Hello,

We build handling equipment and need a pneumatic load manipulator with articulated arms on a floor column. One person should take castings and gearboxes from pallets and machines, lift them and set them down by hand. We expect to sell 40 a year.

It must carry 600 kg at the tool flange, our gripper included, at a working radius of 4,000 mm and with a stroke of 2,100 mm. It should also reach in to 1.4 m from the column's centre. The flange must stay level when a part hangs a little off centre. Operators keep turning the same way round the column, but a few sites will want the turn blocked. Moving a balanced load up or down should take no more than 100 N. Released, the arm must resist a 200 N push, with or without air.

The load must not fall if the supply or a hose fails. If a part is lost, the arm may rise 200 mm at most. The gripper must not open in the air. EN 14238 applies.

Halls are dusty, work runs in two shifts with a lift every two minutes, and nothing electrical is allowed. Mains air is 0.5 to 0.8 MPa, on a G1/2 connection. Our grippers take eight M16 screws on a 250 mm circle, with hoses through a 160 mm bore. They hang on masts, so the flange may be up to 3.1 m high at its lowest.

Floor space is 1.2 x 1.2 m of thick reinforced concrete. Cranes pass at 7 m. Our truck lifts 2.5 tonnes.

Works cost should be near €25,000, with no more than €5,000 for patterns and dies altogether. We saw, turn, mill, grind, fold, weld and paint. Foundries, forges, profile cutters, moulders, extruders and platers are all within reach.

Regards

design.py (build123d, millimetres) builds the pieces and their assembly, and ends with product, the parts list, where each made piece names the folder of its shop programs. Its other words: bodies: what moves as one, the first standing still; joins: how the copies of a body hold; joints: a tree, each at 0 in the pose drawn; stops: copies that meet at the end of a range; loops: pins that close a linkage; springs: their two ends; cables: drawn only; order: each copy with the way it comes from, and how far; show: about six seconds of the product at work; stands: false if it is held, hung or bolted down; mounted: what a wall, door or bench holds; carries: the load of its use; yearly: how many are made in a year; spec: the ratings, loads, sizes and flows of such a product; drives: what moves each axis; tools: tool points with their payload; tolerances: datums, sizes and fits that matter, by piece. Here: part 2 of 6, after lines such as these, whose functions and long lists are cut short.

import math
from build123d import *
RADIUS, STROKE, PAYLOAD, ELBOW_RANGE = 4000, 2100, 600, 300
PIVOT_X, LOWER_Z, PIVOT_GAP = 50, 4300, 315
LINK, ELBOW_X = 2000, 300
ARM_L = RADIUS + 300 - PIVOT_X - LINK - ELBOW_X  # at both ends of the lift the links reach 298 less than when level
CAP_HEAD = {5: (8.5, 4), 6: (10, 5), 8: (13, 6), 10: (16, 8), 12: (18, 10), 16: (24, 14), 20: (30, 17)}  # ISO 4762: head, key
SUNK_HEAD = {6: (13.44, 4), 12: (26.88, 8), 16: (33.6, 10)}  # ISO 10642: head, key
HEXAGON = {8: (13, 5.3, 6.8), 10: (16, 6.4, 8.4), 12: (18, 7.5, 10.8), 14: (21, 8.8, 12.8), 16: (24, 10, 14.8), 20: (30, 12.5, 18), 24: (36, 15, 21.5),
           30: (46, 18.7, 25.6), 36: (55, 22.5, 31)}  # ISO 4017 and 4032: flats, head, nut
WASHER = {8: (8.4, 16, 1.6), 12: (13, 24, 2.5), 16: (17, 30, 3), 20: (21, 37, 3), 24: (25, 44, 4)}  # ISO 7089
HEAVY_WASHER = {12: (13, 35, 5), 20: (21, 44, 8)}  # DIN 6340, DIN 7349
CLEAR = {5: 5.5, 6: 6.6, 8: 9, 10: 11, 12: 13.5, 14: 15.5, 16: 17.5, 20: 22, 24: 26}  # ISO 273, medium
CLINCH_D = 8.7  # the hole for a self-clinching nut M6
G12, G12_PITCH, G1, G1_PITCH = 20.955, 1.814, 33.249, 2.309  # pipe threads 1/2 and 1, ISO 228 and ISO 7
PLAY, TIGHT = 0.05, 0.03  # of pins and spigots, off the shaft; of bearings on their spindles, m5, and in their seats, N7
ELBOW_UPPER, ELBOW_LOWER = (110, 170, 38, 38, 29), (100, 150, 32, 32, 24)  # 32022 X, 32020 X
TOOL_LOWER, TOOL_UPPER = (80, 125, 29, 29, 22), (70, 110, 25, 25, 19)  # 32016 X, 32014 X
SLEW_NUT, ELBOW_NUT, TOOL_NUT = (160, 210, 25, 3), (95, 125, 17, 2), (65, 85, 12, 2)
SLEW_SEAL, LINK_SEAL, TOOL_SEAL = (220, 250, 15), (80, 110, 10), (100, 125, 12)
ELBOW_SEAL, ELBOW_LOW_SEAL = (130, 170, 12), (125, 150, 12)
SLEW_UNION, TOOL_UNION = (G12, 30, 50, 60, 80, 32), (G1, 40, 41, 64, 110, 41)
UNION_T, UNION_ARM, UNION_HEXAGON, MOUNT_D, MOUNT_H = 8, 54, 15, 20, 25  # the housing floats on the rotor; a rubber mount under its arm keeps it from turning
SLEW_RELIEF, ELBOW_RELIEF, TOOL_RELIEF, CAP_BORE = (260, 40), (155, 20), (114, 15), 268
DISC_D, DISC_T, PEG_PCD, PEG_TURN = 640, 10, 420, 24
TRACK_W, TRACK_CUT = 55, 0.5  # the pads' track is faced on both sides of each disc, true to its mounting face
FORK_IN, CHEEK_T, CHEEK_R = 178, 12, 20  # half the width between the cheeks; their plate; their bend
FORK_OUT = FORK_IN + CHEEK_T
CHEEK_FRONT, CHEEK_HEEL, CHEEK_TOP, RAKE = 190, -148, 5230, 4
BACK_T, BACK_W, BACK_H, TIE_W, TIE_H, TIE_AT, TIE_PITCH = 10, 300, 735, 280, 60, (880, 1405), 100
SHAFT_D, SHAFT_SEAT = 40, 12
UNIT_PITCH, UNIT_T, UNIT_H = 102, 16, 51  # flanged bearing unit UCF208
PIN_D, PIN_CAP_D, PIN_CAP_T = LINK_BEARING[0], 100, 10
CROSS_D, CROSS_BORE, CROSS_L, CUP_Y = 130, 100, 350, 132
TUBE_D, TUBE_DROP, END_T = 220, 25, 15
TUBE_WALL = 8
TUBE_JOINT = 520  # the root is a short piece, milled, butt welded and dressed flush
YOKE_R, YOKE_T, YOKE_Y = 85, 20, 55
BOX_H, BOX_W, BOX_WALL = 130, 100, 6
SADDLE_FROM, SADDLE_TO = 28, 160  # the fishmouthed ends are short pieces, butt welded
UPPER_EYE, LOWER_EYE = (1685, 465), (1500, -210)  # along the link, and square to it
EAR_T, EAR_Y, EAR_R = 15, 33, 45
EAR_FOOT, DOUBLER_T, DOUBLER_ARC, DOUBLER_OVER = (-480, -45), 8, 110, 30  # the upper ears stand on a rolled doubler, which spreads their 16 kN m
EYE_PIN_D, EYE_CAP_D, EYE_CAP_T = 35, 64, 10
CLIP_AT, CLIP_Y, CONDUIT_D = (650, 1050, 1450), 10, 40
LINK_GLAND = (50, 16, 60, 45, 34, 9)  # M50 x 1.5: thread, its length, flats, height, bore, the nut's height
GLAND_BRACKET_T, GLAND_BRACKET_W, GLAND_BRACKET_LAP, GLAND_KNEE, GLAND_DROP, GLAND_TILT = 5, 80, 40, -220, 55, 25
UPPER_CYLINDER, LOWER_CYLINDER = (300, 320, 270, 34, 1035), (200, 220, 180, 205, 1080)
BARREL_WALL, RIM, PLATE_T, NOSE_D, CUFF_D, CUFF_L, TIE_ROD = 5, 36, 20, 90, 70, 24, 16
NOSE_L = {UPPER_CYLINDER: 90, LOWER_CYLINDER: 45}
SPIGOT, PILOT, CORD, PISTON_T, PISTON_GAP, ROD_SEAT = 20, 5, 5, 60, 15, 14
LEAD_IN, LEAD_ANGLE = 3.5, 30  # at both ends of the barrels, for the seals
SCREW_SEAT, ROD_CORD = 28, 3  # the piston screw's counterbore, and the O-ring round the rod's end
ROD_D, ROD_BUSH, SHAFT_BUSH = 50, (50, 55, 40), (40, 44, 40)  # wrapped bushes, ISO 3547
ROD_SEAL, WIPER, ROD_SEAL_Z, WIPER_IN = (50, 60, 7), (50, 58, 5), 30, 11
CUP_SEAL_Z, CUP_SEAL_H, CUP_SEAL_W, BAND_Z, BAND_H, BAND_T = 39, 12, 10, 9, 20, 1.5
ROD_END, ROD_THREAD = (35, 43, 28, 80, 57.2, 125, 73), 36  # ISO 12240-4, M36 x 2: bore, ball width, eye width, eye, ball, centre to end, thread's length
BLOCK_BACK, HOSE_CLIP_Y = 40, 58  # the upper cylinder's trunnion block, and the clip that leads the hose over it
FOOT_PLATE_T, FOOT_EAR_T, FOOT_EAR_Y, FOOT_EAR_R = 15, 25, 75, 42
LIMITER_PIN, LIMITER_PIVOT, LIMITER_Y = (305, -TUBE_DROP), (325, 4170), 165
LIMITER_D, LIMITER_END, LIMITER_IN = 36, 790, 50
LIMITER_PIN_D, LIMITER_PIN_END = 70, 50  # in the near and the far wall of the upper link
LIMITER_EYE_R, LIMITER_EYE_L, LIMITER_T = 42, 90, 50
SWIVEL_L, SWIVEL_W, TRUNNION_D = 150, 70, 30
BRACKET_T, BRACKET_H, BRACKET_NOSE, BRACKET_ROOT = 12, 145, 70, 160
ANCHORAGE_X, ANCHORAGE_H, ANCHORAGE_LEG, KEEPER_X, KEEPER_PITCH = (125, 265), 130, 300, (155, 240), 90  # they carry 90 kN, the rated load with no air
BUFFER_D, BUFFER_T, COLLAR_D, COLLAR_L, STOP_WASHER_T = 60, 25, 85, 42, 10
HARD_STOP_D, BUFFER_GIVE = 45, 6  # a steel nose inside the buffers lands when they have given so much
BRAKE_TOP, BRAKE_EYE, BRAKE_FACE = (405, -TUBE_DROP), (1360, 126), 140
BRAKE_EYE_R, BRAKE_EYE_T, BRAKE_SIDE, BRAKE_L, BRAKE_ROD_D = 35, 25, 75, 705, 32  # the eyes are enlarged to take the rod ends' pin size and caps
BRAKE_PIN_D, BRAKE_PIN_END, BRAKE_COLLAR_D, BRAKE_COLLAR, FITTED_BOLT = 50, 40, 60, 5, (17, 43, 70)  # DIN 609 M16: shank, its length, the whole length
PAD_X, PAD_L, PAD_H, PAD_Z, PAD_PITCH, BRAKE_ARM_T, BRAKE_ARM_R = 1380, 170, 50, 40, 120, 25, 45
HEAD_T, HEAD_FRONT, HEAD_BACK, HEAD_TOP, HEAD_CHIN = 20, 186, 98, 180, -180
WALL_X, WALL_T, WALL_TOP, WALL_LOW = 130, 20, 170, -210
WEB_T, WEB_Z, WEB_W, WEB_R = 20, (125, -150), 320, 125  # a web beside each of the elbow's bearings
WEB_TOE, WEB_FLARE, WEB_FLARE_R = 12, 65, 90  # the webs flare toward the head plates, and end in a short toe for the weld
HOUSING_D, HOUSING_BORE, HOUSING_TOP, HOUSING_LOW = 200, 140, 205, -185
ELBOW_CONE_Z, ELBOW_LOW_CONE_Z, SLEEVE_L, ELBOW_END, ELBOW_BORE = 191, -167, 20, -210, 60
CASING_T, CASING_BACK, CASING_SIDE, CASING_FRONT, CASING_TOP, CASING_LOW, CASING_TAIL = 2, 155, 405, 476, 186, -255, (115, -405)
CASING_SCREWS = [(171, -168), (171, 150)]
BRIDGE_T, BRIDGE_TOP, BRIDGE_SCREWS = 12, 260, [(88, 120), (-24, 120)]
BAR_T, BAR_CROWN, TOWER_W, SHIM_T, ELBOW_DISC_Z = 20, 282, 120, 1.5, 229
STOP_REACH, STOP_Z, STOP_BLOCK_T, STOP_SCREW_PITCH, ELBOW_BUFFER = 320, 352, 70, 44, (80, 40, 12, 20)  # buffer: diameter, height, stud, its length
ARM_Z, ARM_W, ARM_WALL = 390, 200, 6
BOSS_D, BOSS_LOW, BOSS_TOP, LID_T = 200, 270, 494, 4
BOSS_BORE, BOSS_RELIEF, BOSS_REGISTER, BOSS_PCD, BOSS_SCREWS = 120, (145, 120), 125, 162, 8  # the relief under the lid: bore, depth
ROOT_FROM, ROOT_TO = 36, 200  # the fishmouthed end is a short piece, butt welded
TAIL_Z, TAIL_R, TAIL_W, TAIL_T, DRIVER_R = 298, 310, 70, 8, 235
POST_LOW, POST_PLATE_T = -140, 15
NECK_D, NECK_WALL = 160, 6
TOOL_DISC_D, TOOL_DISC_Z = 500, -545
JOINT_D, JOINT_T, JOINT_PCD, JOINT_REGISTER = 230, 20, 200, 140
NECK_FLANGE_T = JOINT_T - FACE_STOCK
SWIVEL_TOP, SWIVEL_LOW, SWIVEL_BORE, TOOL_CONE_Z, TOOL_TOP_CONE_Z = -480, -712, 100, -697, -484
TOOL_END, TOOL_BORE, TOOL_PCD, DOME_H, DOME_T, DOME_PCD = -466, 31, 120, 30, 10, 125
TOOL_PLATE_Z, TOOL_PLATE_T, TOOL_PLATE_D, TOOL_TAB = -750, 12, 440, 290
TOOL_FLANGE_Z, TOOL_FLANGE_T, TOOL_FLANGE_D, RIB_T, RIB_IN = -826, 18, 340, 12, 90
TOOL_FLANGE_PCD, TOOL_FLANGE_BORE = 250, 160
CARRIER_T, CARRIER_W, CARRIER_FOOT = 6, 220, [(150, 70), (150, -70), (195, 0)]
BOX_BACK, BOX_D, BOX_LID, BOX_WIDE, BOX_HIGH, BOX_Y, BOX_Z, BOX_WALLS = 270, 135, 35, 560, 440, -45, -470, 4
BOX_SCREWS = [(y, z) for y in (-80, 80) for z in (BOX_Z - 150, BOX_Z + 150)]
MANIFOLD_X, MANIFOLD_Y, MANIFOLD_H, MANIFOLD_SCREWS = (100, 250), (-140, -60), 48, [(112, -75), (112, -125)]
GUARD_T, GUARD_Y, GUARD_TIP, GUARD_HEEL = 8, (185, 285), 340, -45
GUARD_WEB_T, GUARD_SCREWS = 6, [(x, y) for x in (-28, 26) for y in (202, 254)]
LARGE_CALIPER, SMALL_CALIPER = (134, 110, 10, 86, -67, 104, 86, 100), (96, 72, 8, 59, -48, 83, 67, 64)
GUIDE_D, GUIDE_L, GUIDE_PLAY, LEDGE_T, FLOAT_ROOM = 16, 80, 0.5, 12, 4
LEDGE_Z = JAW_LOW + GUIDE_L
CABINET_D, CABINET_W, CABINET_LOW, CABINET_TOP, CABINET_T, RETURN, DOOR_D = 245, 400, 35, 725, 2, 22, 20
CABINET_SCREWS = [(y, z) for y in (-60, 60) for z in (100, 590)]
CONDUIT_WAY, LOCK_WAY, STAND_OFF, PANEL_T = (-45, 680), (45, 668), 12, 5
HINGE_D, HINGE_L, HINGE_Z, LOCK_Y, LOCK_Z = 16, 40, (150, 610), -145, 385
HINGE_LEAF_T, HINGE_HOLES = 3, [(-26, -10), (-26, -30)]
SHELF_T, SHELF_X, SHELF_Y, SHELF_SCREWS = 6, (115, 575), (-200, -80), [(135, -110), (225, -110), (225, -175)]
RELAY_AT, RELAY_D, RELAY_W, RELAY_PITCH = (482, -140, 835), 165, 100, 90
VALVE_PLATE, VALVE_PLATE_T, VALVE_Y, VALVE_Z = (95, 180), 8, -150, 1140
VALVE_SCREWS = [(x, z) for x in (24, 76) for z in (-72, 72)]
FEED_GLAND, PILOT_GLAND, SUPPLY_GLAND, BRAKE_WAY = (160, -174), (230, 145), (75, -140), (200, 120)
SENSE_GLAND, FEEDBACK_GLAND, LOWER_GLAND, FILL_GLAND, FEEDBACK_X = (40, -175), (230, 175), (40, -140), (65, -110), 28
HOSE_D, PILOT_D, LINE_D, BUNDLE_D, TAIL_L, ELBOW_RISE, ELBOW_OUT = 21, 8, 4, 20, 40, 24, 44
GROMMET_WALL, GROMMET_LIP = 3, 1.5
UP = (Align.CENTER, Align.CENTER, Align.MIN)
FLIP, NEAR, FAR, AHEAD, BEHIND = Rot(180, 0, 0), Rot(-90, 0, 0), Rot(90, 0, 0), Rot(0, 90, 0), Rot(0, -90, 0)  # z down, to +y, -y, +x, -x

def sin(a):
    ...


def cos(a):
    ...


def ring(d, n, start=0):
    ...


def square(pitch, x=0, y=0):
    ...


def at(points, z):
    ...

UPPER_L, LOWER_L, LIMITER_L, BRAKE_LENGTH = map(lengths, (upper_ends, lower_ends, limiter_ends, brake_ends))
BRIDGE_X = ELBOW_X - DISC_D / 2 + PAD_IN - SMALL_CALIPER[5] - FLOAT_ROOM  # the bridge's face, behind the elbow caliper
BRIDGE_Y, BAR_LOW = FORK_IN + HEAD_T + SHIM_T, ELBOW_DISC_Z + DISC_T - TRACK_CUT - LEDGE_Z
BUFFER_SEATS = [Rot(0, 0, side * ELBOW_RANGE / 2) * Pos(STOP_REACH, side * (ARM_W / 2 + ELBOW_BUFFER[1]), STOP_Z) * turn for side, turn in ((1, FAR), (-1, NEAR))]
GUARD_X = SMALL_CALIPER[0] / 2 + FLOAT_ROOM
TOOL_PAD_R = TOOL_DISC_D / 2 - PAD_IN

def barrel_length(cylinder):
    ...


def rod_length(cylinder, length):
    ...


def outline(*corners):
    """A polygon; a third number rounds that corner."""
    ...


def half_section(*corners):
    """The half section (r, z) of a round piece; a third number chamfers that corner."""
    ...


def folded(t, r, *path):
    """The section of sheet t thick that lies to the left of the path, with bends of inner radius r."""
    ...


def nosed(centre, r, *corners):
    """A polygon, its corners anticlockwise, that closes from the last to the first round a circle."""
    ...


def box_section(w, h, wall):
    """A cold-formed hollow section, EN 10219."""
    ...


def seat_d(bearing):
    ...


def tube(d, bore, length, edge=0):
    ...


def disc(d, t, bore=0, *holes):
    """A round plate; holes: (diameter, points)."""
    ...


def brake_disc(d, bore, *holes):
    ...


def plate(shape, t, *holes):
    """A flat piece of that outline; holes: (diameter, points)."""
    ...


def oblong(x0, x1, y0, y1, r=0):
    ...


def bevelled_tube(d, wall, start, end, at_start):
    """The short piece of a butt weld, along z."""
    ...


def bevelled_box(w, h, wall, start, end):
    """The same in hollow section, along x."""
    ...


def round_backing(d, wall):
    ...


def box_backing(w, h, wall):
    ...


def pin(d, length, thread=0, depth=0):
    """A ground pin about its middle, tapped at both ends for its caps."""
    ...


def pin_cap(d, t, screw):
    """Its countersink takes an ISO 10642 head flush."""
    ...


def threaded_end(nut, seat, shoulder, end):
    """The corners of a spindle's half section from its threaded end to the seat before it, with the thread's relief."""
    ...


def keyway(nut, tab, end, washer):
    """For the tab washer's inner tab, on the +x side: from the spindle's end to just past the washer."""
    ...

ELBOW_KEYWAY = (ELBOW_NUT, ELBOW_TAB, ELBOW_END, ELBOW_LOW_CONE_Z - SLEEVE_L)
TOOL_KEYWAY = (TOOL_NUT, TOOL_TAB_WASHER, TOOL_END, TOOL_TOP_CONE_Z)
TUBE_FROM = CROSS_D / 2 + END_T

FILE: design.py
def make_upper_link_root():
    """Along z from the fork's pin."""
    with BuildPart() as part:
        add(bevelled_tube(TUBE_D, TUBE_WALL, TUBE_FROM, TUBE_JOINT, at_start=False))
        for along, near, far in ((LIMITER_PIN[0], LIMITER_PIN_D, LIMITER_PIN_END), (BRAKE_TOP[0], BRAKE_PIN_D, BRAKE_PIN_END)):
            with Locations(Pos(0, TUBE_D / 2, along) * NEAR):
                Hole(near / 2, 20)
            with Locations(Pos(0, -TUBE_D / 2, along) * FAR):
                Hole(far / 2, 20)
    return part.part


def make_upper_link_backing():
    return round_backing(TUBE_D, TUBE_WALL)


def make_tube_end():
    vent = (10, [(0, -TUBE_D / 2 + 2 * TUBE_WALL + 5)])
    return disc(TUBE_D + 10, END_T, 0, vent)


def make_yoke_plate():
    x, half = CROSS_D / 2, 82
    with BuildPart() as part:
        extrude(outline((x, half - TUBE_DROP), (20, YOKE_R, 40), (-YOKE_R, YOKE_R, 80), (-YOKE_R, -YOKE_R, 70), (x, -half - TUBE_DROP)), YOKE_T)
        with BuildSketch():  # open toward the tube's end plate, which closes it
            Circle(CROSS_D / 2 + 0.2)
            with Locations((x, 0)):
                Rectangle(40, 70)
        extrude(amount=YOKE_T, mode=Mode.SUBTRACT)
    return part.part


def make_ear_doubler():
    """About the upper link's axis, facing x."""
    half = (EAR_FOOT[1] - EAR_FOOT[0]) / 2 + DOUBLER_OVER
    with BuildPart() as part:
        revolve(Rot(0, 0, -DOUBLER_ARC / 2) * Plane.XZ.location * oblong(TUBE_D / 2, TUBE_D / 2 + DOUBLER_T, -half, half), Axis.Z, DOUBLER_ARC)
    return part.part


def make_upper_ear():
    """About the rod's eye. Its front is cut back under the eye, where the folded arm passes at the lowest lift."""
    foot, (heel, toe) = math.sqrt((TUBE_D / 2 + DOUBLER_T) ** 2 - EAR_Y ** 2) - TUBE_DROP - UPPER_EYE[1], EAR_FOOT
    return plate(outline((heel, foot), (toe, foot), (toe, -260, 120), (5, -80, 60), (EAR_R + 3, -20, 50), (EAR_R + 3, EAR_R, EAR_R), (-50, EAR_R, 50), (-290, foot + 55, 150), (heel, foot + 12)),
                 EAR_T, (EYE_PIN_D, [(0, 0)]))


def make_lower_ear():
    foot = -BOX_H / 2 - LOWER_EYE[1]
    return plate(nosed((0, 0), EAR_R, (130, foot), (-110, foot), (-110, 62)), EAR_T, (EYE_PIN_D, [(0, 0)]))


def make_eye_pin():
    with BuildPart() as part:
        Cylinder((EYE_PIN_D - PLAY) / 2, 2 * (EAR_Y + EAR_T) - 2)
        chamfer(part.edges().filter_by(GeomType.CIRCLE), 1)
        with Locations((0, 0, EAR_Y + EAR_T - 1), (0, 0, 1 - EAR_Y - EAR_T)):
            Hole(6, 23)
    return part.part


def make_eye_cap():
    return pin_cap(EYE_CAP_D, EYE_CAP_T, 12)


def make_eye_spacer():
    """Faced to length at assembly, to suit the ears as welded."""
    return tube(EYE_PIN_D + 8, EYE_PIN_D + 0.2, EAR_Y - ROD_END[1] / 2, 0.5)


def make_lower_link_tube():
    with BuildPart() as part:
        extrude(Plane.YZ.offset(SADDLE_TO) * box_section(BOX_W, BOX_H, BOX_WALL), LINK - 2 * SADDLE_TO)
        with Locations(*[(x, CLIP_Y, BOX_H / 2) for x in CLIP_AT]):
            Hole(3, 2 * BOX_WALL)
    return part.part


def make_link_saddle():
    with BuildPart() as part:
        add(bevelled_box(BOX_W, BOX_H, BOX_WALL, SADDLE_FROM, SADDLE_TO))
        with Locations(NEAR):
            Hole(CROSS_D / 2)
    return part.part


def make_lower_link_backing():
    return box_backing(BOX_W, BOX_H, BOX_WALL)


# ======== Stroke limiter and lift brake
def through_pin(near_d, far_d, eye_d, eye_y, eye_t):
    """From the upper tube's centre toward the near side. It is welded into both walls, and its journal carries an eye with 0.5 of play at each side."""
    tip, body, journal = far_d / 2 - 0.2, near_d / 2 - 0.2, (eye_d - PLAY) / 2
    far, seat, face = -TUBE_D / 2 - 8, -math.sqrt((TUBE_D / 2 - TUBE_WALL) ** 2 - body ** 2), eye_y - 0.5
    end = face + eye_t + 1
    with BuildPart() as part:
        revolve(half_section((0, far), (tip, far, 2), (tip, seat), (body, seat, 0.5), (body, face, 2), (journal, face), (journal, end, 1), (0, end)), Axis.Z)
        with Locations((0, 0, end)):
            Hole(6, 23)
    return part.part


def make_limiter_pin():
    return through_pin(LIMITER_PIN_D, LIMITER_PIN_END, ROD_BUSH[0], LIMITER_Y - LIMITER_T / 2, LIMITER_T)


def make_limiter_eye():
    """z = 0 is its middle; the rod leaves along -y."""
    with BuildPart() as part:
        extrude(nosed((0, 0), LIMITER_EYE_R, (-30, -LIMITER_EYE_L), (30, -LIMITER_EYE_L)), LIMITER_T / 2, both=True)
        Hole(ROD_BUSH[1] / 2)
        with Locations(Pos(0, -LIMITER_EYE_L, 0) * FAR):
            Hole(LIMITER_D / 2, LIMITER_EYE_L - LIMITER_IN + 8)
    return part.part


def make_limiter_collar():
    r, nose = LIMITER_D / 2, COLLAR_L + BUFFER_T - BUFFER_GIVE
    with BuildPart() as part:
        revolve(half_section((r, 0), (32, 0, 1), (32, COLLAR_L - 12), (COLLAR_D / 2, COLLAR_L - 12, 1), (COLLAR_D / 2, COLLAR_L, 1), (HARD_STOP_D / 2, COLLAR_L),
                             (HARD_STOP_D / 2, nose, 0.5), (r, nose)), Axis.Z)
        with Locations(Pos(32, 0, 15) * AHEAD):
            Hole(4, 16)  # for a set screw
    return part.part


def make_stop_sleeve():
    """Screwed on the rod; its nose passes through two buffers."""
    r, nose = LIMITER_D / 2, BUFFER_GIVE - 2 * BUFFER_T
    with BuildPart() as part:
        revolve(half_section((r, nose), (HARD_STOP_D / 2, nose, 0.5), (HARD_STOP_D / 2, 0), (COLLAR_D / 2, 0, 1), (COLLAR_D / 2, STOP_WASHER_T, 1), (r, STOP_WASHER_T)), Axis.Z)
    return part.part


def make_swivel_block():
    with BuildPart() as part:
        Box(SWIVEL_W, LIMITER_T - 1, SWIVEL_L)
        with Locations(NEAR):
            Cylinder(TRUNNION_D / 2 - 0.1, LIMITER_T + 2 * BRACKET_T - 2)
        Hole(LIMITER_D / 2 + 0.5)
    return part.part


KEEPER_HOLES = [(x - LIMITER_PIVOT[0], side * KEEPER_PITCH / 2) for x in KEEPER_X for side in (1, -1)]
ANCHORAGE_BACK, CHEEK_EDGE, ANCHORAGE_FRONT = (x - LIMITER_PIVOT[0] for x in (ANCHORAGE_X[0], CHEEK_FRONT, ANCHORAGE_X[1]))


def make_limiter_bracket():
    """About the swivel block's pivot."""
    with BuildPart() as part:
        extrude(oblong(-BRACKET_ROOT, BRACKET_NOSE, -BRACKET_H / 2, BRACKET_H / 2, 12), BRACKET_T)
        Hole(TRUNNION_D / 2)
    return part.part


def make_limiter_keeper():
    return plate(oblong(ANCHORAGE_BACK, BRACKET_NOSE, -BRACKET_H / 2, BRACKET_H / 2, 12), BRACKET_T, (TRUNNION_D, [(0, 0)]), (CLEAR[16], KEEPER_HOLES))


def make_limiter_anchorage():
    """Between bracket and keeper; its leg is welded down the near cheek's inner face."""
    top, foot = ANCHORAGE_H / 2, ANCHORAGE_H / 2 - ANCHORAGE_LEG
    with BuildPart() as part:
        extrude(outline((ANCHORAGE_BACK, foot, 10), (CHEEK_EDGE - 10, foot, 10), (CHEEK_EDGE - 10, -top, 10), (ANCHORAGE_FRONT, -top), (ANCHORAGE_FRONT, top), (ANCHORAGE_BACK, top, 10)), LIMITER_T)
        extrude(oblong(ANCHORAGE_BACK, CHEEK_EDGE, foot, top), CHEEK_T, mode=Mode.SUBTRACT)
        with Locations(*at(KEEPER_HOLES, LIMITER_T)):
            Hole(8, 28)
    return part.part


def make_brake_pin():
    return through_pin(BRAKE_PIN_D, BRAKE_PIN_END, EYE_PIN_D, BRAKE_FACE, BRAKE_EYE_T)


def make_brake_stud():
    """Its collar lies on the arm's face, z = 0; it is welded behind the arm."""
    seat, journal, back, face = BRAKE_PIN_D / 2 - 0.1, (EYE_PIN_D - PLAY) / 2, -BRAKE_ARM_T - 8, BRAKE_COLLAR - 0.5
    end = face + BRAKE_EYE_T + 1
    with BuildPart() as part:
        revolve(half_section((0, back), (seat, back, 1), (seat, 0), (BRAKE_COLLAR_D / 2, 0, 0.5), (BRAKE_COLLAR_D / 2, face, 1), (journal, face), (journal, end, 1), (0, end)), Axis.Z)
        with Locations((0, 0, end)):
            Hole(6, 23)
    return part.part


PAD_W = BRAKE_FACE - BRAKE_COLLAR - BRAKE_ARM_T - BOX_W / 2


def make_brake_block():
    with BuildPart() as part:
        Box(PAD_L, PAD_H, PAD_W, align=UP)
        with Locations(*ring(PAD_PITCH, 2)):
            Hole(8)
            Hole(FITTED_BOLT[0] / 2, FITTED_BOLT[1] - BRAKE_ARM_T + 3)
    return part.part


def make_brake_arm():
    """About the middle of its two fitted bolts."""
    x, y, r = BRAKE_EYE[0] - PAD_X, BRAKE_EYE[1] - PAD_Z, BRAKE_ARM_R
    with BuildPart() as part:
        with BuildSketch():
            add(outline((-PAD_L / 2, -PAD_H / 2, 20), (PAD_L / 2, -PAD_H / 2, 20), (PAD_L / 2, PAD_H / 2, 20), (x + r, PAD_H / 2, 15), (x + r, y),
                        (x - r, y), (x - r, PAD_H / 2, 8), (-PAD_L / 2, PAD_H / 2, 10)))
            with Locations((x, y)):
                Circle(r)
        extrude(amount=BRAKE_ARM_T)
        with Locations(*ring(PAD_PITCH, 2)):
            Hole(FITTED_BOLT[0] / 2)
        with Locations((x, y)):
            Hole(BRAKE_PIN_D / 2)
    return part.part


# ======== Balancing cylinders
def barrel(cylinder):
    bore, length, flare = cylinder[0] / 2, barrel_length(cylinder), LEAD_IN * math.tan(math.radians(LEAD_ANGLE))
    with BuildPart() as part:
        revolve(half_section((bore + flare, 0), (bore + BARREL_WALL, 0), (bore + BARREL_WALL, length), (bore + flare, length), (bore, length - LEAD_IN), (bore, LEAD_IN)), Axis.Z)
    return part.part


def cylinder_head(cylinder, front):
    """z = 0 is the barrel's end, the spigot points down; its O-ring is squeezed by a fifth. The front head is the rod's gland."""
    bore, rod = cylinder[0] / 2, ROD_D / 2 + 0.5
    spigot, root, groove = bore - 0.15, bore - 0.8 * CORD, (-SPIGOT / 2 - 0.6 * CORD, -SPIGOT / 2 + 0.6 * CORD)
    outside = [(spigot, -SPIGOT, 2), (spigot, groove[0]), (root, groove[0]), (root, groove[1]), (spigot, groove[1]), (spigot, 0), (bore + BARREL_WALL, 0),
               (bore + BARREL_WALL, RIM, 1), (NOSE_D / 2, RIM)]
    if front:
        nose, seat = RIM + NOSE_L[cylinder], ROD_BUSH[2] - SPIGOT
        grooves = [p for (_, d, h), z in ((WIPER, nose + CUFF_L - WIPER_IN), (ROD_SEAL, ROD_SEAL_Z)) for p in ((rod, z + h + 0.5), (d / 2, z + h + 0.5), (d / 2, z), (rod, z))]
        rest = [(NOSE_D / 2, nose, 2), (CUFF_D / 2, nose), (CUFF_D / 2, nose + CUFF_L, 1), (rod, nose + CUFF_L), *grooves, (rod, seat), (ROD_BUSH[1] / 2, seat), (ROD_BUSH[1] / 2, -SPIGOT, 1)]
    else:
        rest = [(NOSE_D / 2, RIM + PILOT, 1), (0, RIM + PILOT), (0, -SPIGOT)]
    with BuildPart() as part:
        revolve(half_section(*outside, *rest), Axis.Z)
        with Locations(Pos(bore + BARREL_WALL, 0, RIM / 2) * AHEAD):  # port G1/2
            Hole(G12 / 2, 22)
            Hole(6, 42)
        with Locations((bore - 26, 0, -SPIGOT)):
            Hole(6, SPIGOT + RIM / 2 + 6)
    return part.part


def end_plate(cylinder, t):
    side = cylinder[1] / 2
    return plate(oblong(-side, side, -side, side, 20), t, (NOSE_D + 0.5, [(0, 0)]), (CLEAR[TIE_ROD], square(cylinder[2])))


def piston(cylinder):
    bore = cylinder[0] / 2
    r, band, cup = bore - 0.5, bore - BAND_T - 0.05, bore - CUP_SEAL_W
    seat, root, washer, floor = ROD_D / 2 + 0.05, ROD_D / 2 + 0.8 * ROD_CORD, HEAVY_WASHER[20][1] / 2 + 1, PISTON_T - ROD_SEAT
    groove = [(r_, floor + ROD_SEAT / 2 + side * 0.6 * ROD_CORD) for r_, side in ((seat, 1), (root, 1), (root, -1), (seat, -1))]
    with BuildPart() as part:
        revolve(half_section((washer, 0, 1), (r, 0, 1), (r, BAND_Z), (band, BAND_Z), (band, BAND_Z + BAND_H), (r, BAND_Z + BAND_H), (r, CUP_SEAL_Z), (cup, CUP_SEAL_Z),
                             (cup, CUP_SEAL_Z + CUP_SEAL_H + 1), (r, CUP_SEAL_Z + CUP_SEAL_H + 1), (r, PISTON_T, 1), (seat, PISTON_T, 1), *groove,
                             (seat, floor), (CLEAR[20] / 2, floor), (CLEAR[20] / 2, SCREW_SEAT), (washer, SCREW_SEAT)), Axis.Z)
    return part.part


def rod_profile(length):
    """A slim ground cone at each end leads it into the seals."""
    r, lead, drop = (ROD_D - PLAY) / 2, 3, 0.45
    return [(r - drop, 0), (r, lead), (r, length - lead), (r - drop, length)]


def piston_rod(length):
    with BuildPart() as part:
        revolve(half_section((0, 0), *rod_profile(length), (0, length)), Axis.Z)
        Hole(10, 42)
        with Locations((0, 0, length)):
            Hole(ROD_THREAD / 2, 56)
    return part.part


TIE_OVER, TIE_THREAD = 24, 40  # the tie rods stand out so far for washer and nut
UPPER_TIES, LOWER_TIES = (-BLOCK_BACK, UPPER_CYLINDER[4]), (LOWER_CYLINDER[3] - FOOT_PLATE_T, LOWER_CYLINDER[4])


def tie_rod(span):
    with BuildPart() as part:
        Cylinder(TIE_ROD / 2, span[1] - span[0] + 2 * TIE_OVER, align=UP)
        chamfer(part.edges().filter_by(GeomType.CIRCLE), 1)
    return part.part


def make_upper_barrel():
    return barrel(UPPER_CYLINDER)


def make_lower_barrel():
    return barrel(LOWER_CYLINDER)


def make_upper_gland():
    return cylinder_head(UPPER_CYLINDER, True)


def make_lower_gland():
    return cylinder_head(LOWER_CYLINDER, True)


def make_upper_rear_head():
    return cylinder_head(UPPER_CYLINDER, False)


def make_lower_rear_head():
    return cylinder_head(LOWER_CYLINDER, False)


def make_upper_front_plate():
    return end_plate(UPPER_CYLINDER, PLATE_T)


def make_lower_front_plate():
    return end_plate(LOWER_CYLINDER, PLATE_T)


def make_cylinder_foot_plate():
    return end_plate(LOWER_CYLINDER, FOOT_PLATE_T)


def make_upper_piston():
    return piston(UPPER_CYLINDER)


def make_lower_piston():
    return piston(LOWER_CYLINDER)


def make_upper_piston_rod():
    return piston_rod(rod_length(UPPER_CYLINDER, UPPER_L))


def make_lower_piston_rod():
    return piston_rod(rod_length(LOWER_CYLINDER, LOWER_L))


def make_upper_tie_rod():
    return tie_rod(UPPER_TIES)


def make_lower_tie_rod():
    return tie_rod(LOWER_TIES)


def make_trunnion_block():
    """The upper cylinder's back, about its shaft."""
    _, side, pitch, face, _ = UPPER_CYLINDER
    with BuildPart() as part:
        with Locations((0, 0, -BLOCK_BACK)):
            Box(side, side, BLOCK_BACK + face, align=UP)
        with Locations(*square(pitch)):
            Hole(CLEAR[TIE_ROD] / 2)
        with Locations(Pos(-side / 2, HOSE_CLIP_Y, 0) * BEHIND):
            Hole(3, 13)
        with Locations((0, 0, face)):
            Hole(NOSE_D / 2 + 0.25, PILOT + 1)
        with Locations(NEAR):
            Hole(SHAFT_D / 2 + 1)
        with Locations(Pos(0, side / 2, 0) * NEAR, Pos(0, -side / 2, 0) * FAR):
            Hole(SHAFT_BUSH[1] / 2, SHAFT_BUSH[2])
    return part.part


def make_trunnion_spacer():
    return tube(65, SHAFT_D + 0.5, FORK_IN - UPPER_CYLINDER[1] / 2 - 0.5, 0.5)


def make_upper_shaft():
    return pin(SHAFT_D, 2 * (FORK_OUT + SHAFT_SEAT))


def make_lower_shaft():
    return pin(SHAFT_D, 2 * (FORK_OUT + UNIT_H))


def make_cylinder_foot_ear():
    """About the lower shaft; y runs toward the cylinder."""
    with BuildPart() as part:
        extrude(nosed((0, 0), FOOT_EAR_R, (62, LOWER_TIES[0]), (-62, LOWER_TIES[0])), FOOT_EAR_T)
        Hole(SHAFT_D / 2)
        with Locations(Pos(0, -FOOT_EAR_R, FOOT_EAR_T / 2) * FAR):
            Hole(5, FOOT_EAR_R - SHAFT_D / 4)
    return part.part


# ======== Head and elbow
def make_head_plate():
    with BuildPart() as part:
        extrude(nosed((0, -PIVOT_GAP), HEAD_BACK, (HEAD_FRONT, HEAD_CHIN), (HEAD_FRONT, HEAD_TOP), (-50, HEAD_TOP), (-HEAD_BACK, 70)), HEAD_T)
        fillet(part.edges().filter_by(Axis.Z).filter_by(lambda e: e.center().Y > 0), 30)
        with Locations((0, 0), (0, -PIVOT_GAP)):
            Hole(PIN_D / 2)
        with Locations(*BRIDGE_SCREWS):
            Hole(8)
        with Locations(*CASING_SCREWS):
            Hole(CLEAR[6] / 2)
    return part.part


def make_head_wall():
    return plate(oblong(-FORK_IN, FORK_IN, WALL_LOW, WALL_TOP), WALL_T)


GLAND_SEAT = Pos(WALL_X + WALL_T, 0, GLAND_KNEE) * Rot(0, GLAND_TILT, 0) * Pos(0, 0, -GLAND_DROP) * BEHIND


def make_gland_bracket():
    """It is welded on the wall's front, and turns the conduit's gland toward the top of the lower link."""
    x, leg = WALL_X + WALL_T, GLAND_DROP + GLAND_BRACKET_W / 2
    path = (x, WALL_LOW + GLAND_BRACKET_LAP), (x, GLAND_KNEE), (x - leg * sin(GLAND_TILT), GLAND_KNEE - leg * cos(GLAND_TILT))
    with BuildPart() as part:
        extrude(Plane.XZ * folded(GLAND_BRACKET_T, 6, *path), GLAND_BRACKET_W / 2, both=True)
        with Locations(GLAND_SEAT):
            Hole(LINK_GLAND[0] / 2 + 0.25, 2 * GLAND_BRACKET_T)
    return part.part


def make_head_web():
    """About the elbow's axis."""
    back = WALL_X + WALL_T - ELBOW_X
    side = [(0, WEB_R), (back + WEB_FLARE, WEB_R, WEB_FLARE_R), (back + WEB_TOE, WEB_W / 2), (back, WEB_W / 2)]
    with BuildPart() as part:
        with BuildSketch():
            add(outline(*side, *[(x, -y, *rest) for x, y, *rest in side[::-1]]))
            Circle(WEB_R)
        extrude(amount=WEB_T)
        Hole(HOUSING_D / 2 + 0.2)
    return part.part


ELBOW_CUP_Z, ELBOW_LOW_CUP_Z = ELBOW_CONE_Z - ELBOW_UPPER[2], ELBOW_LOW_CONE_Z + ELBOW_LOWER[2]
BOSS_HOLES, LID_HOLES = ring(BOSS_PCD, BOSS_SCREWS, 22.5), ring(BOSS_PCD, 4, 45)


def make_elbow_housing():
    r, bore, up, low = HOUSING_D / 2, HOUSING_BORE / 2, seat_d(ELBOW_UPPER) / 2, seat_d(ELBOW_LOWER) / 2
    relief, floor = ELBOW_RELIEF[0] / 2, ELBOW_CUP_Z - ELBOW_RELIEF[1]
    with BuildPart() as part:
        revolve(half_section((low, HOUSING_LOW, 1), (r, HOUSING_LOW, 1), (r, HOUSING_TOP, 1), (up, HOUSING_TOP, 1), (up, ELBOW_CUP_Z), (relief, ELBOW_CUP_Z),
                             (relief, floor), (bore, floor), (bore, ELBOW_LOW_CUP_Z), (low, ELBOW_LOW_CUP_Z)), Axis.Z)
    return part.part


def make_elbow_spindle():
    bore, low, up, land, spigot = ELBOW_BORE / 2, (ELBOW_LOWER[0] + TIGHT) / 2, (ELBOW_UPPER[0] + TIGHT) / 2, ELBOW_SEAL[0] / 2, BOSS_REGISTER / 2 - 0.05
    under = ELBOW_DISC_Z + DISC_T
    with BuildPart() as part:
        revolve(half_section((bore, ELBOW_END, 2), *threaded_end(ELBOW_NUT, ELBOW_LOWER[0], ELBOW_LOW_CONE_Z - SLEEVE_L + 3, ELBOW_END), (low, ELBOW_CUP_Z - 10),
                             (up, ELBOW_CUP_Z - 10, 2), (up, ELBOW_CONE_Z), (land, ELBOW_CONE_Z, 1), (land, under), (BOSS_D / 2, under, 1), (BOSS_D / 2, BOSS_LOW, 1),
                             (spigot, BOSS_LOW), (spigot, BOSS_LOW + 10, 1), (bore, BOSS_LOW + 10, 2)), Axis.Z)
        with Locations(*BOSS_HOLES):
            Hole(CLEAR[16] / 2)
        add(keyway(*ELBOW_KEYWAY), mode=Mode.SUBTRACT)
    return part.part


def make_seal_sleeve():
    return tube(ELBOW_LOW_SEAL[0], ELBOW_LOWER[0] + 0.2, SLEEVE_L, 1)


def make_elbow_brake_disc():
    return brake_disc(DISC_D, ELBOW_SEAL[0] + 0.5, (CLEAR[16], BOSS_HOLES), (10, [(-DRIVER_R, 0)]))


STOP_SCREWS = [(0, STOP_Z + side * STOP_SCREW_PITCH / 2) for side in (1, -1)]


def make_bridge_plate():
    """Its sloping edge stays 10 off the disc's rim."""
    back = BRIDGE_X - BAR_T - 8
    return plate(outline((-77, 85, 20), (120, 85, 25), (120, 150, 20), (0, BRIDGE_TOP, 10), (back, BRIDGE_TOP, 10), (back, 165, 20)), BRIDGE_T, (CLEAR[16], BRIDGE_SCREWS))


def make_bridge_shim():
    """Chosen at assembly from 0.5 to 3 thick, to suit the head as welded."""
    (front, z), (back, _) = BRIDGE_SCREWS
    return plate(oblong(back - 24, front + 24, z - 24, z + 24, 8), SHIM_T, (CLEAR[16], BRIDGE_SCREWS))


def make_bridge_bar():
    """x across the head, y up from its upper pin; the tower carries the stop block."""
    half, top = TOWER_W / 2, STOP_Z + ELBOW_BUFFER[0] / 2
    side = [(BRIDGE_Y, BAR_LOW), (BRIDGE_Y, BRIDGE_TOP - 8), (half, BAR_CROWN, 8), (half, top, 10)]
    return plate(outline(*side, *[(-y, *rest) for y, *rest in side[::-1]]), BAR_T, (CLEAR[16], STOP_SCREWS))


def make_stop_block():
    """About the elbow's axis; its two ends face the folded arm."""
    side, seat = ELBOW_BUFFER[0], BUFFER_SEATS[0].position
    back, slope = BRIDGE_X - ELBOW_X, math.tan(math.radians(180 - ELBOW_RANGE / 2))
    end = [(x, seat.Y + (seat.X - x) * slope) for x in (back + STOP_BLOCK_T, back)]
    with BuildPart() as part:
        extrude(Pos(0, 0, STOP_Z) * outline(*end, *[(x, -y) for x, y in end[::-1]]), side / 2, both=True)
        with Locations(*BUFFER_SEATS):
            Hole(ELBOW_BUFFER[2] / 2, ELBOW_BUFFER[3] + 2)
        with Locations(*[Pos(back, y, z) * BEHIND for y, z in STOP_SCREWS]):
            Hole(8, 29)
    return part.part

def make_casing():
    corner = FORK_IN - (CASING_FRONT - CASING_SIDE)
    (tail_x, tail_z), kink = CASING_TAIL, WALL_LOW - 30
    with BuildPart() as part:
        extrude(Plane.XY.offset(tail_z) * folded(CASING_T, 3, (tail_x, -FORK_IN), (CASING_SIDE, -FORK_IN), (CASING_FRONT, -corner), (CASING_FRONT, corner),
                                                  (CASING_SIDE, FORK_IN), (tail_x, FORK_IN)), CASING_TOP - tail_z)
        extrude(Plane.XZ * outline((tail_x, tail_z), (tail_x + 12, tail_z), (CASING_SIDE - 12, CASING_LOW), (CASING_FRONT, CASING_LOW), (CASING_FRONT, CASING_TOP),
                                   (CASING_BACK, CASING_TOP), (CASING_BACK, kink)), FORK_IN, both=True, mode=Mode.INTERSECT)
        with Locations(*[Pos(x, 0, z) * NEAR for x, z in CASING_SCREWS]):
            Hole(CLINCH_D / 2)
    return part.part


# ======== Outer arm
def make_arm_boss():
    r, bore, register, relief, floor = BOSS_D / 2, BOSS_BORE / 2, BOSS_REGISTER / 2, BOSS_RELIEF[0] / 2, BOSS_TOP - BOSS_RELIEF[1]
    with BuildPart() as part:
        revolve(half_section((register, BOSS_LOW, 1), (r, BOSS_LOW, 1), (r, BOSS_TOP, 1), (relief, BOSS_TOP, 1), (relief, floor), (bore, floor, 1),
                             (bore, BOSS_LOW + 12), (register, BOSS_LOW + 12)), Axis.Z)
        with Locations(*at(BOSS_HOLES, BOSS_LOW)):
            Hole(8, 32)
        with Locations(*at(LID_HOLES, BOSS_TOP)):
            Hole(3, 13)
        with Locations(Pos(r, 0, ARM_Z) * AHEAD):
            Hole(25, r - 25)  # the hoses' way into the arm
    return part.part


def make_boss_lid():
    return disc(BOSS_D, LID_T, 0, (CLEAR[6], LID_HOLES))


def make_arm_saddle():
    with BuildPart() as part:
        add(bevelled_box(ARM_W, ARM_W, ARM_WALL, ROOT_FROM, ROOT_TO))
        Hole(BOSS_D / 2)
    return part.part


def make_arm_backing():
    return box_backing(ARM_W, ARM_W, ARM_WALL)


def mitred(length):
    """A length of the arm's section along x, mitred at x = 0 so that its top is the longer side."""
    with BuildPart() as part:
        extrude(Plane.YZ.offset(-length) * box_section(ARM_W, ARM_W, ARM_WALL), length + ARM_W)
        split(bisect_by=Plane((0, 0, 0), z_dir=(1, 0, -1)), keep=Keep.BOTTOM)
    return part.part


def make_arm_beam():
    return mitred(ARM_L - ROOT_TO)


def make_drop_post():
    return mitred(ARM_Z - POST_LOW)


def make_post_plate():
    return plate(oblong(-ARM_W / 2, ARM_W / 2, -ARM_W / 2, ARM_W / 2, 2 * ARM_WALL), POST_PLATE_T, (110, [(0, 0)]))


def make_tail_plate():
    """It holds the brake disc, far out, through a bolt and its sleeve."""
    with BuildPart() as part:
        with BuildSketch():
            add(oblong(-TAIL_R, 0, -TAIL_W / 2, TAIL_W / 2, 20))
            Circle(BOSS_D / 2, mode=Mode.SUBTRACT)
        extrude(amount=TAIL_T)
        with Locations((-DRIVER_R, 0)):
            Hole(CLEAR[10] / 2)
    return part.part


def make_driver_sleeve():
    length = TAIL_Z - ELBOW_DISC_Z - DISC_T
    with BuildPart() as part:
        revolve(half_section((CLEAR[10] / 2, 0), (11, 0, 0.5), (11, length, 0.5), (CLEAR[10] / 2, length)), Axis.Z)
    return part.part


# ======== Tool swivel
JOINT_Z = TOOL_DISC_Z + DISC_T
JOINT_HOLES, DOME_HOLES, TOOL_HOLES = ring(JOINT_PCD, 8, 22.5), ring(DOME_PCD, 4, 45), ring(TOOL_PCD, 6)
GRIPPER_HOLES = ring(TOOL_FLANGE_PCD, 8, 22.5)
TOOL_CUP_Z, TOOL_TOP_CUP_Z = TOOL_CONE_Z + TOOL_LOWER[2], TOOL_TOP_CONE_Z - TOOL_UPPER[2]
TOOL_TOP = TOOL_PLATE_Z + TOOL_PLATE_T
RIB_H = TOOL_PLATE_Z - TOOL_FLANGE_Z - TOOL_FLANGE_T


def make_neck_tube():
    return tube(NECK_D, NECK_D - 2 * NECK_WALL, POST_LOW - POST_PLATE_T - JOINT_Z - NECK_FLANGE_T)


def make_neck_flange():
    return disc(JOINT_D, NECK_FLANGE_T, JOINT_REGISTER, (12, JOINT_HOLES))


def make_tool_brake_disc():
    return brake_disc(TOOL_DISC_D, JOINT_REGISTER + 0.5, (CLEAR[12], JOINT_HOLES))


def make_swivel_housing():
    r, bore, low, up, spigot = NECK_D / 2, SWIVEL_BORE / 2, seat_d(TOOL_LOWER) / 2, seat_d(TOOL_UPPER) / 2, JOINT_REGISTER / 2 - 0.1
    relief, roof = TOOL_RELIEF[0] / 2, TOOL_CUP_Z + TOOL_RELIEF[1]
    with BuildPart() as part:
        revolve(half_section((low, SWIVEL_LOW, 1), (r, SWIVEL_LOW, 1), (r, TOOL_DISC_Z - JOINT_T), (JOINT_D / 2, TOOL_DISC_Z - JOINT_T, 1), (JOINT_D / 2, TOOL_DISC_Z, 1),
                             (spigot, TOOL_DISC_Z), (spigot, SWIVEL_TOP, 1), (up, SWIVEL_TOP, 1), (up, TOOL_TOP_CUP_Z), (bore, TOOL_TOP_CUP_Z),
                             (bore, roof), (relief, roof), (relief, TOOL_CUP_Z), (low, TOOL_CUP_Z)), Axis.Z)
        with Locations(*at(JOINT_HOLES, TOOL_DISC_Z)):
            Hole(CLEAR[12] / 2)
        with Locations(*at(DOME_HOLES, SWIVEL_TOP)):
            Hole(3, 15)
    return part.part


def make_tool_spindle():
    bore, low, up, land, flange = TOOL_BORE / 2, (TOOL_LOWER[0] + TIGHT) / 2, (TOOL_UPPER[0] + TIGHT) / 2, TOOL_SEAL[0] / 2, SWIVEL_LOW - 3
    with BuildPart() as part:
        revolve(half_section((bore, TOOL_TOP - 8, 2), (29.8, TOOL_TOP - 8, 1), (29.8, TOOL_TOP), (NECK_D / 2, TOOL_TOP, 1), (NECK_D / 2, flange, 1), (land, flange),
                             (land, TOOL_CONE_Z, 1), (low, TOOL_CONE_Z), (low, TOOL_CUP_Z + 8, 2), (up, TOOL_CUP_Z + 8),
                             *threaded_end(TOOL_NUT, TOOL_UPPER[0], TOOL_TOP_CONE_Z - 3, TOOL_END)[::-1], (bore, TOOL_END)), Axis.Z)
        with Locations((0, 0, TOOL_END)):
            Hole(G1 / 2, 24)
        with Locations(*at(TOOL_HOLES, TOOL_TOP)):
            Hole(8)
        add(keyway(*TOOL_KEYWAY), mode=Mode.SUBTRACT)
    return part.part


def make_swivel_dome():
    r, room, hole = JOINT_REGISTER / 2 - 1, TOOL_NUT[1] / 2 + 3, TOOL_UNION[1] / 2 + 3
    with BuildPart() as part:
        revolve(half_section((room, 0, 1), (r, 0, 1), (r, DOME_H, 1), (hole, DOME_H, 1), (hole, DOME_H - DOME_T), (room, DOME_H - DOME_T)), Axis.Z)
        with Locations(*DOME_HOLES):
            Hole(CLEAR[6] / 2)
        with Locations((UNION_ARM, 0, DOME_H)):
            Hole(3, 13)
    return part.part


def make_tool_plate():
    r = TOOL_PLATE_D / 2
    return plate(nosed((0, 0), r, (60, TOOL_TAB), (-60, TOOL_TAB)), TOOL_PLATE_T,
                 (60, [(0, 0)]), (CLEAR[16], TOOL_HOLES), (10, CARRIER_FOOT + GUARD_SCREWS), (CLEAR[8], MANIFOLD_SCREWS))


def make_tool_rib():
    return plate(oblong(RIB_IN, TOOL_FLANGE_D / 2 - 8, 0, RIB_H), RIB_T)


def make_tool_flange():
    """The gripper's face: eight M16 on a circle of 250, and a bore for its hoses."""
    return disc(TOOL_FLANGE_D, TOOL_FLANGE_T, TOOL_FLANGE_BORE, (16, GRIPPER_HOLES))


def make_box_carrier():
    """z = 0 lies on the tool plate."""
    top = BOX_Z + BOX_HIGH / 2 - 40 - TOOL_TOP
    with BuildPart() as part:
        extrude(Plane.XZ * folded(CARRIER_T, 8, (125, 0), (BOX_BACK, 0), (BOX_BACK, top)), CARRIER_W / 2, both=True)
        with Locations(*CARRIER_FOOT):
            Hole(CLEAR[10] / 2)
        with Locations(*[Pos(BOX_BACK, y, z - TOOL_TOP) * AHEAD for y, z in BOX_SCREWS]):
            Hole(CLEAR[8] / 2, 2 * CARRIER_T)
        with BuildSketch(Plane.YZ.offset(BOX_BACK)):
            with Locations((0, top / 2 + 10)):
                RectangleRounded(100, top - 100, 20)
        extrude(amount=-CARRIER_T, mode=Mode.SUBTRACT)
    return part.part


GUARD_WEB_Y = TOOL_PAD_R + SMALL_CALIPER[0] / 2 + FLOAT_ROOM


def make_caliper_guard():
    """It carries the tool caliper's ledge and shields its cylinder; z = 0 lies on the tool plate."""
    (inner, outer), high = GUARD_Y, TOOL_DISC_Z - TOOL_TOP - 12
    with BuildPart() as part:
        extrude(Plane.XZ * folded(GUARD_T, 1.5 * GUARD_T, (GUARD_HEEL, 0), (GUARD_X + GUARD_T, 0), (GUARD_X + GUARD_T, high)), -2 * TOOL_TAB)
        extrude(Plane.YZ * outline((inner, 0), (outer, 0), (outer, 30), (GUARD_TIP, high - 45), (GUARD_TIP, high), (inner, high)), 80, both=True, mode=Mode.INTERSECT)
        with Locations(*GUARD_SCREWS):
            Hole(CLEAR[10] / 2)
    return part.part


def make_guard_web():
    """From the guard's foot to the ledge, it takes the braking force in its own plane; y = 0 lies on the tool plate."""
    top, snipe = JOINT_Z - TRACK_CUT - LEDGE_Z - LEDGE_T - TOOL_TOP, GUARD_T + 2
    return plate(outline((GUARD_HEEL, GUARD_T), (GUARD_X - snipe, GUARD_T), (GUARD_X, GUARD_T + snipe), (GUARD_X, top), (GUARD_HEEL, top)), GUARD_WEB_T)


# ======== Cabinet and valve panels
CABINET_FRONT = BACK_T + CABINET_D
DOOR_X = CABINET_FRONT + 2
HINGE_AXIS = (DOOR_X - 1, CABINET_W / 2 + HINGE_D / 2 + 1)
HINGE_SCREWS = [Pos(HINGE_AXIS[0] + x, CABINET_W / 2, hinge + z) * NEAR for hinge in HINGE_Z for x, z in HINGE_HOLES]
VALVE_PITCH = 40  # of the two M5 screws of each pilot valve, regulator and distributor
# In the cabinet: the first six valves, regulators for load and no load, distributors for supply, brakes and cylinder pressure, and a gauge
# In the control box: the other five valves, the gripper's regulator, the shuttle valve and the reserve
SELECTOR, LINE_BREAK, SUPPLY_GUARD, UNLOADED, CUT_OFF, LIFT_LOCK, GRIP, RELEASE, LOAD, SET_DOWN, BRAKES = range(11)
CABINET_REGULATORS, CABINET_BLOCKS, CABINET_GAUGE = [(-120, 400), (-50, 400)], [(-70, 530), (100, 230), (95, 530)], (125, 590)
CABINET_VALVES = [(-130, 200), *[(y, 380) for y in (15, 75, 135)], (-65, 200), (0, 200)]
BOX_REGULATOR, BOX_SHUTTLE, BOX_RESERVE, BOX_VALVES = (-225, -370), (110, -480), (-20, -335), [(y, -520) for y in range(-225, 40, 65)]
CABINET_UNITS, BOX_UNITS = CABINET_VALVES + CABINET_REGULATORS + CABINET_BLOCKS + [CABINET_GAUGE], BOX_VALVES + [BOX_REGULATOR, BOX_SHUTTLE, BOX_RESERVE]
LINE_GLANDS = [SENSE_GLAND, FEEDBACK_GLAND, LOWER_GLAND, FILL_GLAND]


def valve_holes(places):
    return [(y + side * VALVE_PITCH / 2, z) for y, z in places for side in (1, -1)]


def make_cabinet_shell():
    half, low = CABINET_W / 2, CABINET_LOW + CABINET_T
    with BuildPart() as part:
        extrude(Plane.XY.offset(low) * folded(CABINET_T, 2.5, (CABINET_FRONT, half - RETURN), (CABINET_FRONT, half), (BACK_T, half), (BACK_T, -half),
                                              (CABINET_FRONT, -half), (CABINET_FRONT, RETURN - half)), CABINET_TOP - CABINET_T - low)
        for d, points in ((CLEAR[10], CABINET_SCREWS), (LINK_GLAND[0] + 0.5, [CONDUIT_WAY]), (PILOT_D + 2 * GROMMET_WALL, [LOCK_WAY])):
            with Locations(*[Pos(BACK_T, y, z) * AHEAD for y, z in points]):
                Hole(d / 2, 10)
        with Locations(*HINGE_SCREWS):
            Hole(CLINCH_D / 2, 10)
    return part.part


def cabinet_end(*holes):
    return plate(oblong(BACK_T, CABINET_FRONT, -CABINET_W / 2, CABINET_W / 2, 4.5), CABINET_T, *holes)


def make_cabinet_roof():
    return cabinet_end((CLINCH_D, SHELF_SCREWS), (HOSE_D + 2 * GROMMET_WALL, [FEED_GLAND]), (PILOT_D + 2 * GROMMET_WALL, [PILOT_GLAND, SUPPLY_GLAND]),
                       (LINE_D + 2 * GROMMET_WALL, LINE_GLANDS))


def make_cabinet_floor():
    return cabinet_end((PILOT_D + 2 * GROMMET_WALL, [BRAKE_WAY]))


def make_cabinet_door():
    """A tray about the middle of its outer face, the rims along -z."""
    w, h, r = CABINET_W / 2, (CABINET_TOP - CABINET_LOW) / 2 - 2, 2.5
    with BuildPart() as part:
        for plane, half, length in ((Plane.XZ, w, h), (Plane.YZ, h, w)):
            extrude(plane * folded(CABINET_T, r, (half, -DOOR_D), (half, 0), (-half, 0), (-half, -DOOR_D)), length - r - CABINET_T - 0.5, both=True)
        with Locations((LOCK_Y, LOCK_Z - (CABINET_TOP + CABINET_LOW) / 2)):
            Hole(11.25)
    return part.part


def make_cabinet_panel():
    return plate(oblong(-165, 165, 70, 620, 8), PANEL_T, (CLEAR[10], CABINET_SCREWS), (5, valve_holes(CABINET_UNITS)))


def make_box_panel():
    return plate(oblong(BOX_Y - 220, BOX_Y + 190, BOX_Z - 175, BOX_Z + 175, 8), PANEL_T, (CLEAR[8], BOX_SCREWS), (5, valve_holes(BOX_UNITS)))


RELAY_SCREWS = [(RELAY_AT[0] + side * RELAY_PITCH / 2, RELAY_AT[1]) for side in (1, -1)]


def make_relay_shelf():
    with BuildPart() as part:
        add(plate(oblong(*SHELF_X, *SHELF_Y, 10), SHELF_T, (CLEAR[6], SHELF_SCREWS)))
        with BuildSketch(), Locations((FEED_GLAND[0], SHELF_Y[0])):  # open to the edge, so that the shelf comes off with the hose in place
            SlotCenterToCenter(2 * (FEED_GLAND[1] - SHELF_Y[0]), HOSE_D + 24, rotation=90)
        extrude(amount=SHELF_T, mode=Mode.SUBTRACT)
        with Locations(*[Pos(place) * FLIP for place in RELAY_SCREWS]):  # sunk, as the door swings under them
            CounterSinkHole(CLEAR[6] / 2, SUNK_HEAD[6][0] / 2, counter_sink_angle=90)
    return part.part


def make_valve_plate():
    length, high = VALVE_PLATE
    return plate(outline((0, -high / 2), (length, -high / 2, 8), (length, high / 2, 8), (0, high / 2)), VALVE_PLATE_T, (CLEAR[8], VALVE_SCREWS))


# ======== Standard parts
def hexagon(flats, height):
    """A nut's or head's blank, its corners turned off."""
    r = flats / math.sqrt(3) + 0.01
    drop = (r - flats / 2) * 0.8
    with BuildPart() as part:
        with BuildSketch():
            RegularPolygon(flats / 2, 6, major_radius=False)
        extrude(amount=height)
        revolve(half_section((0, 0), (flats / 2 - 0.01, 0), (r, drop), (r, height - drop), (flats / 2 - 0.01, height), (0, height)), Axis.Z, mode=Mode.INTERSECT)
    return part.part


def socket(key):
    with BuildSketch() as sketch:
        RegularPolygon(key / 2, 6, major_radius=False)
    return sketch.sketch


def make_cap_screw(d, length):
    head, key = CAP_HEAD[d]
    with BuildPart() as part:
        revolve(half_section((0, -length), (d / 2, -length, 0.6), (d / 2, 0), (head / 2, 0), (head / 2, d, d / 10), (0, d)), Axis.Z)
        extrude(Pos(0, 0, d) * socket(key), -0.55 * d, mode=Mode.SUBTRACT)
    return part.part


def make_sunk_screw(d, length):
    head, key = SUNK_HEAD[d]
    with BuildPart() as part:
        revolve(half_section((0, -length), (d / 2, -length, 0.6), (d / 2, (d - head) / 2), (head / 2, 0), (0, 0)), Axis.Z)
        extrude(socket(key), -0.35 * d, mode=Mode.SUBTRACT)
    return part.part


def make_set_screw(d, length):
    with BuildPart() as part:
        revolve(half_section((0, -length), (d / 2, -length, 0.6), (d / 2, 0), (0, 0)), Axis.Z)
        extrude(socket(d / 2), -0.4 * d, mode=Mode.SUBTRACT)
    return part.part


def make_bolt(d, length):
    with BuildPart() as part:
        add(hexagon(*HEXAGON[d][:2]))
        revolve(half_section((0, -length), (d / 2, -length, 0.6), (d / 2, 0), (0, 0)), Axis.Z)
    return part.part


def make_fitted_bolt():
    shank, grip, length = FITTED_BOLT
    with BuildPart() as part:
        add(hexagon(*HEXAGON[16][:2]))
        revolve(half_section((0, -length), (8, -length, 0.6), (8, -grip), (shank / 2, -grip + 2), (shank / 2, 0), (0, 0)), Axis.Z)
    return part.part


def make_nut(d, height=None, flats=None):
    with BuildPart() as part:
        add(hexagon(flats or HEXAGON[d][0], height or HEXAGON[d][2]))
        Hole(d / 2)
    return part.part


def make_lock_nut():
    """ISO 7040 M8, with its nylon ring."""
    with BuildPart() as part:
        add(hexagon(HEXAGON[8][0], HEXAGON[8][2]))
        revolve(half_section((0, 1), (6.1, 1), (6.1, 9.2, 0.9), (0, 9.2)), Axis.Z)
        Hole(4)
    return part.part


def make_washer(d, sizes=WASHER):
    bore, outside, t = sizes[d]
    return tube(outside, bore, t)


def make_stud(d, length):
    with BuildPart() as part:
        revolve(half_section((0, -length), (d / 2, -length, 0.6), (d / 2, 0, 0.6), (0, 0)), Axis.Z)
    return part.part


def make_shoulder_screw(length):
    """ISO 7379, 16 with M12."""
    r = GUIDE_D / 2 - 0.03
    with BuildPart() as part:
        revolve(half_section((0, -18), (6, -18, 0.6), (6, 0), (r, 0), (r, length), (12, length), (12, length + 11, 1), (0, length + 11)), Axis.Z)
        extrude(Pos(0, 0, length + 11) * socket(8), -6, mode=Mode.SUBTRACT)
    return part.part
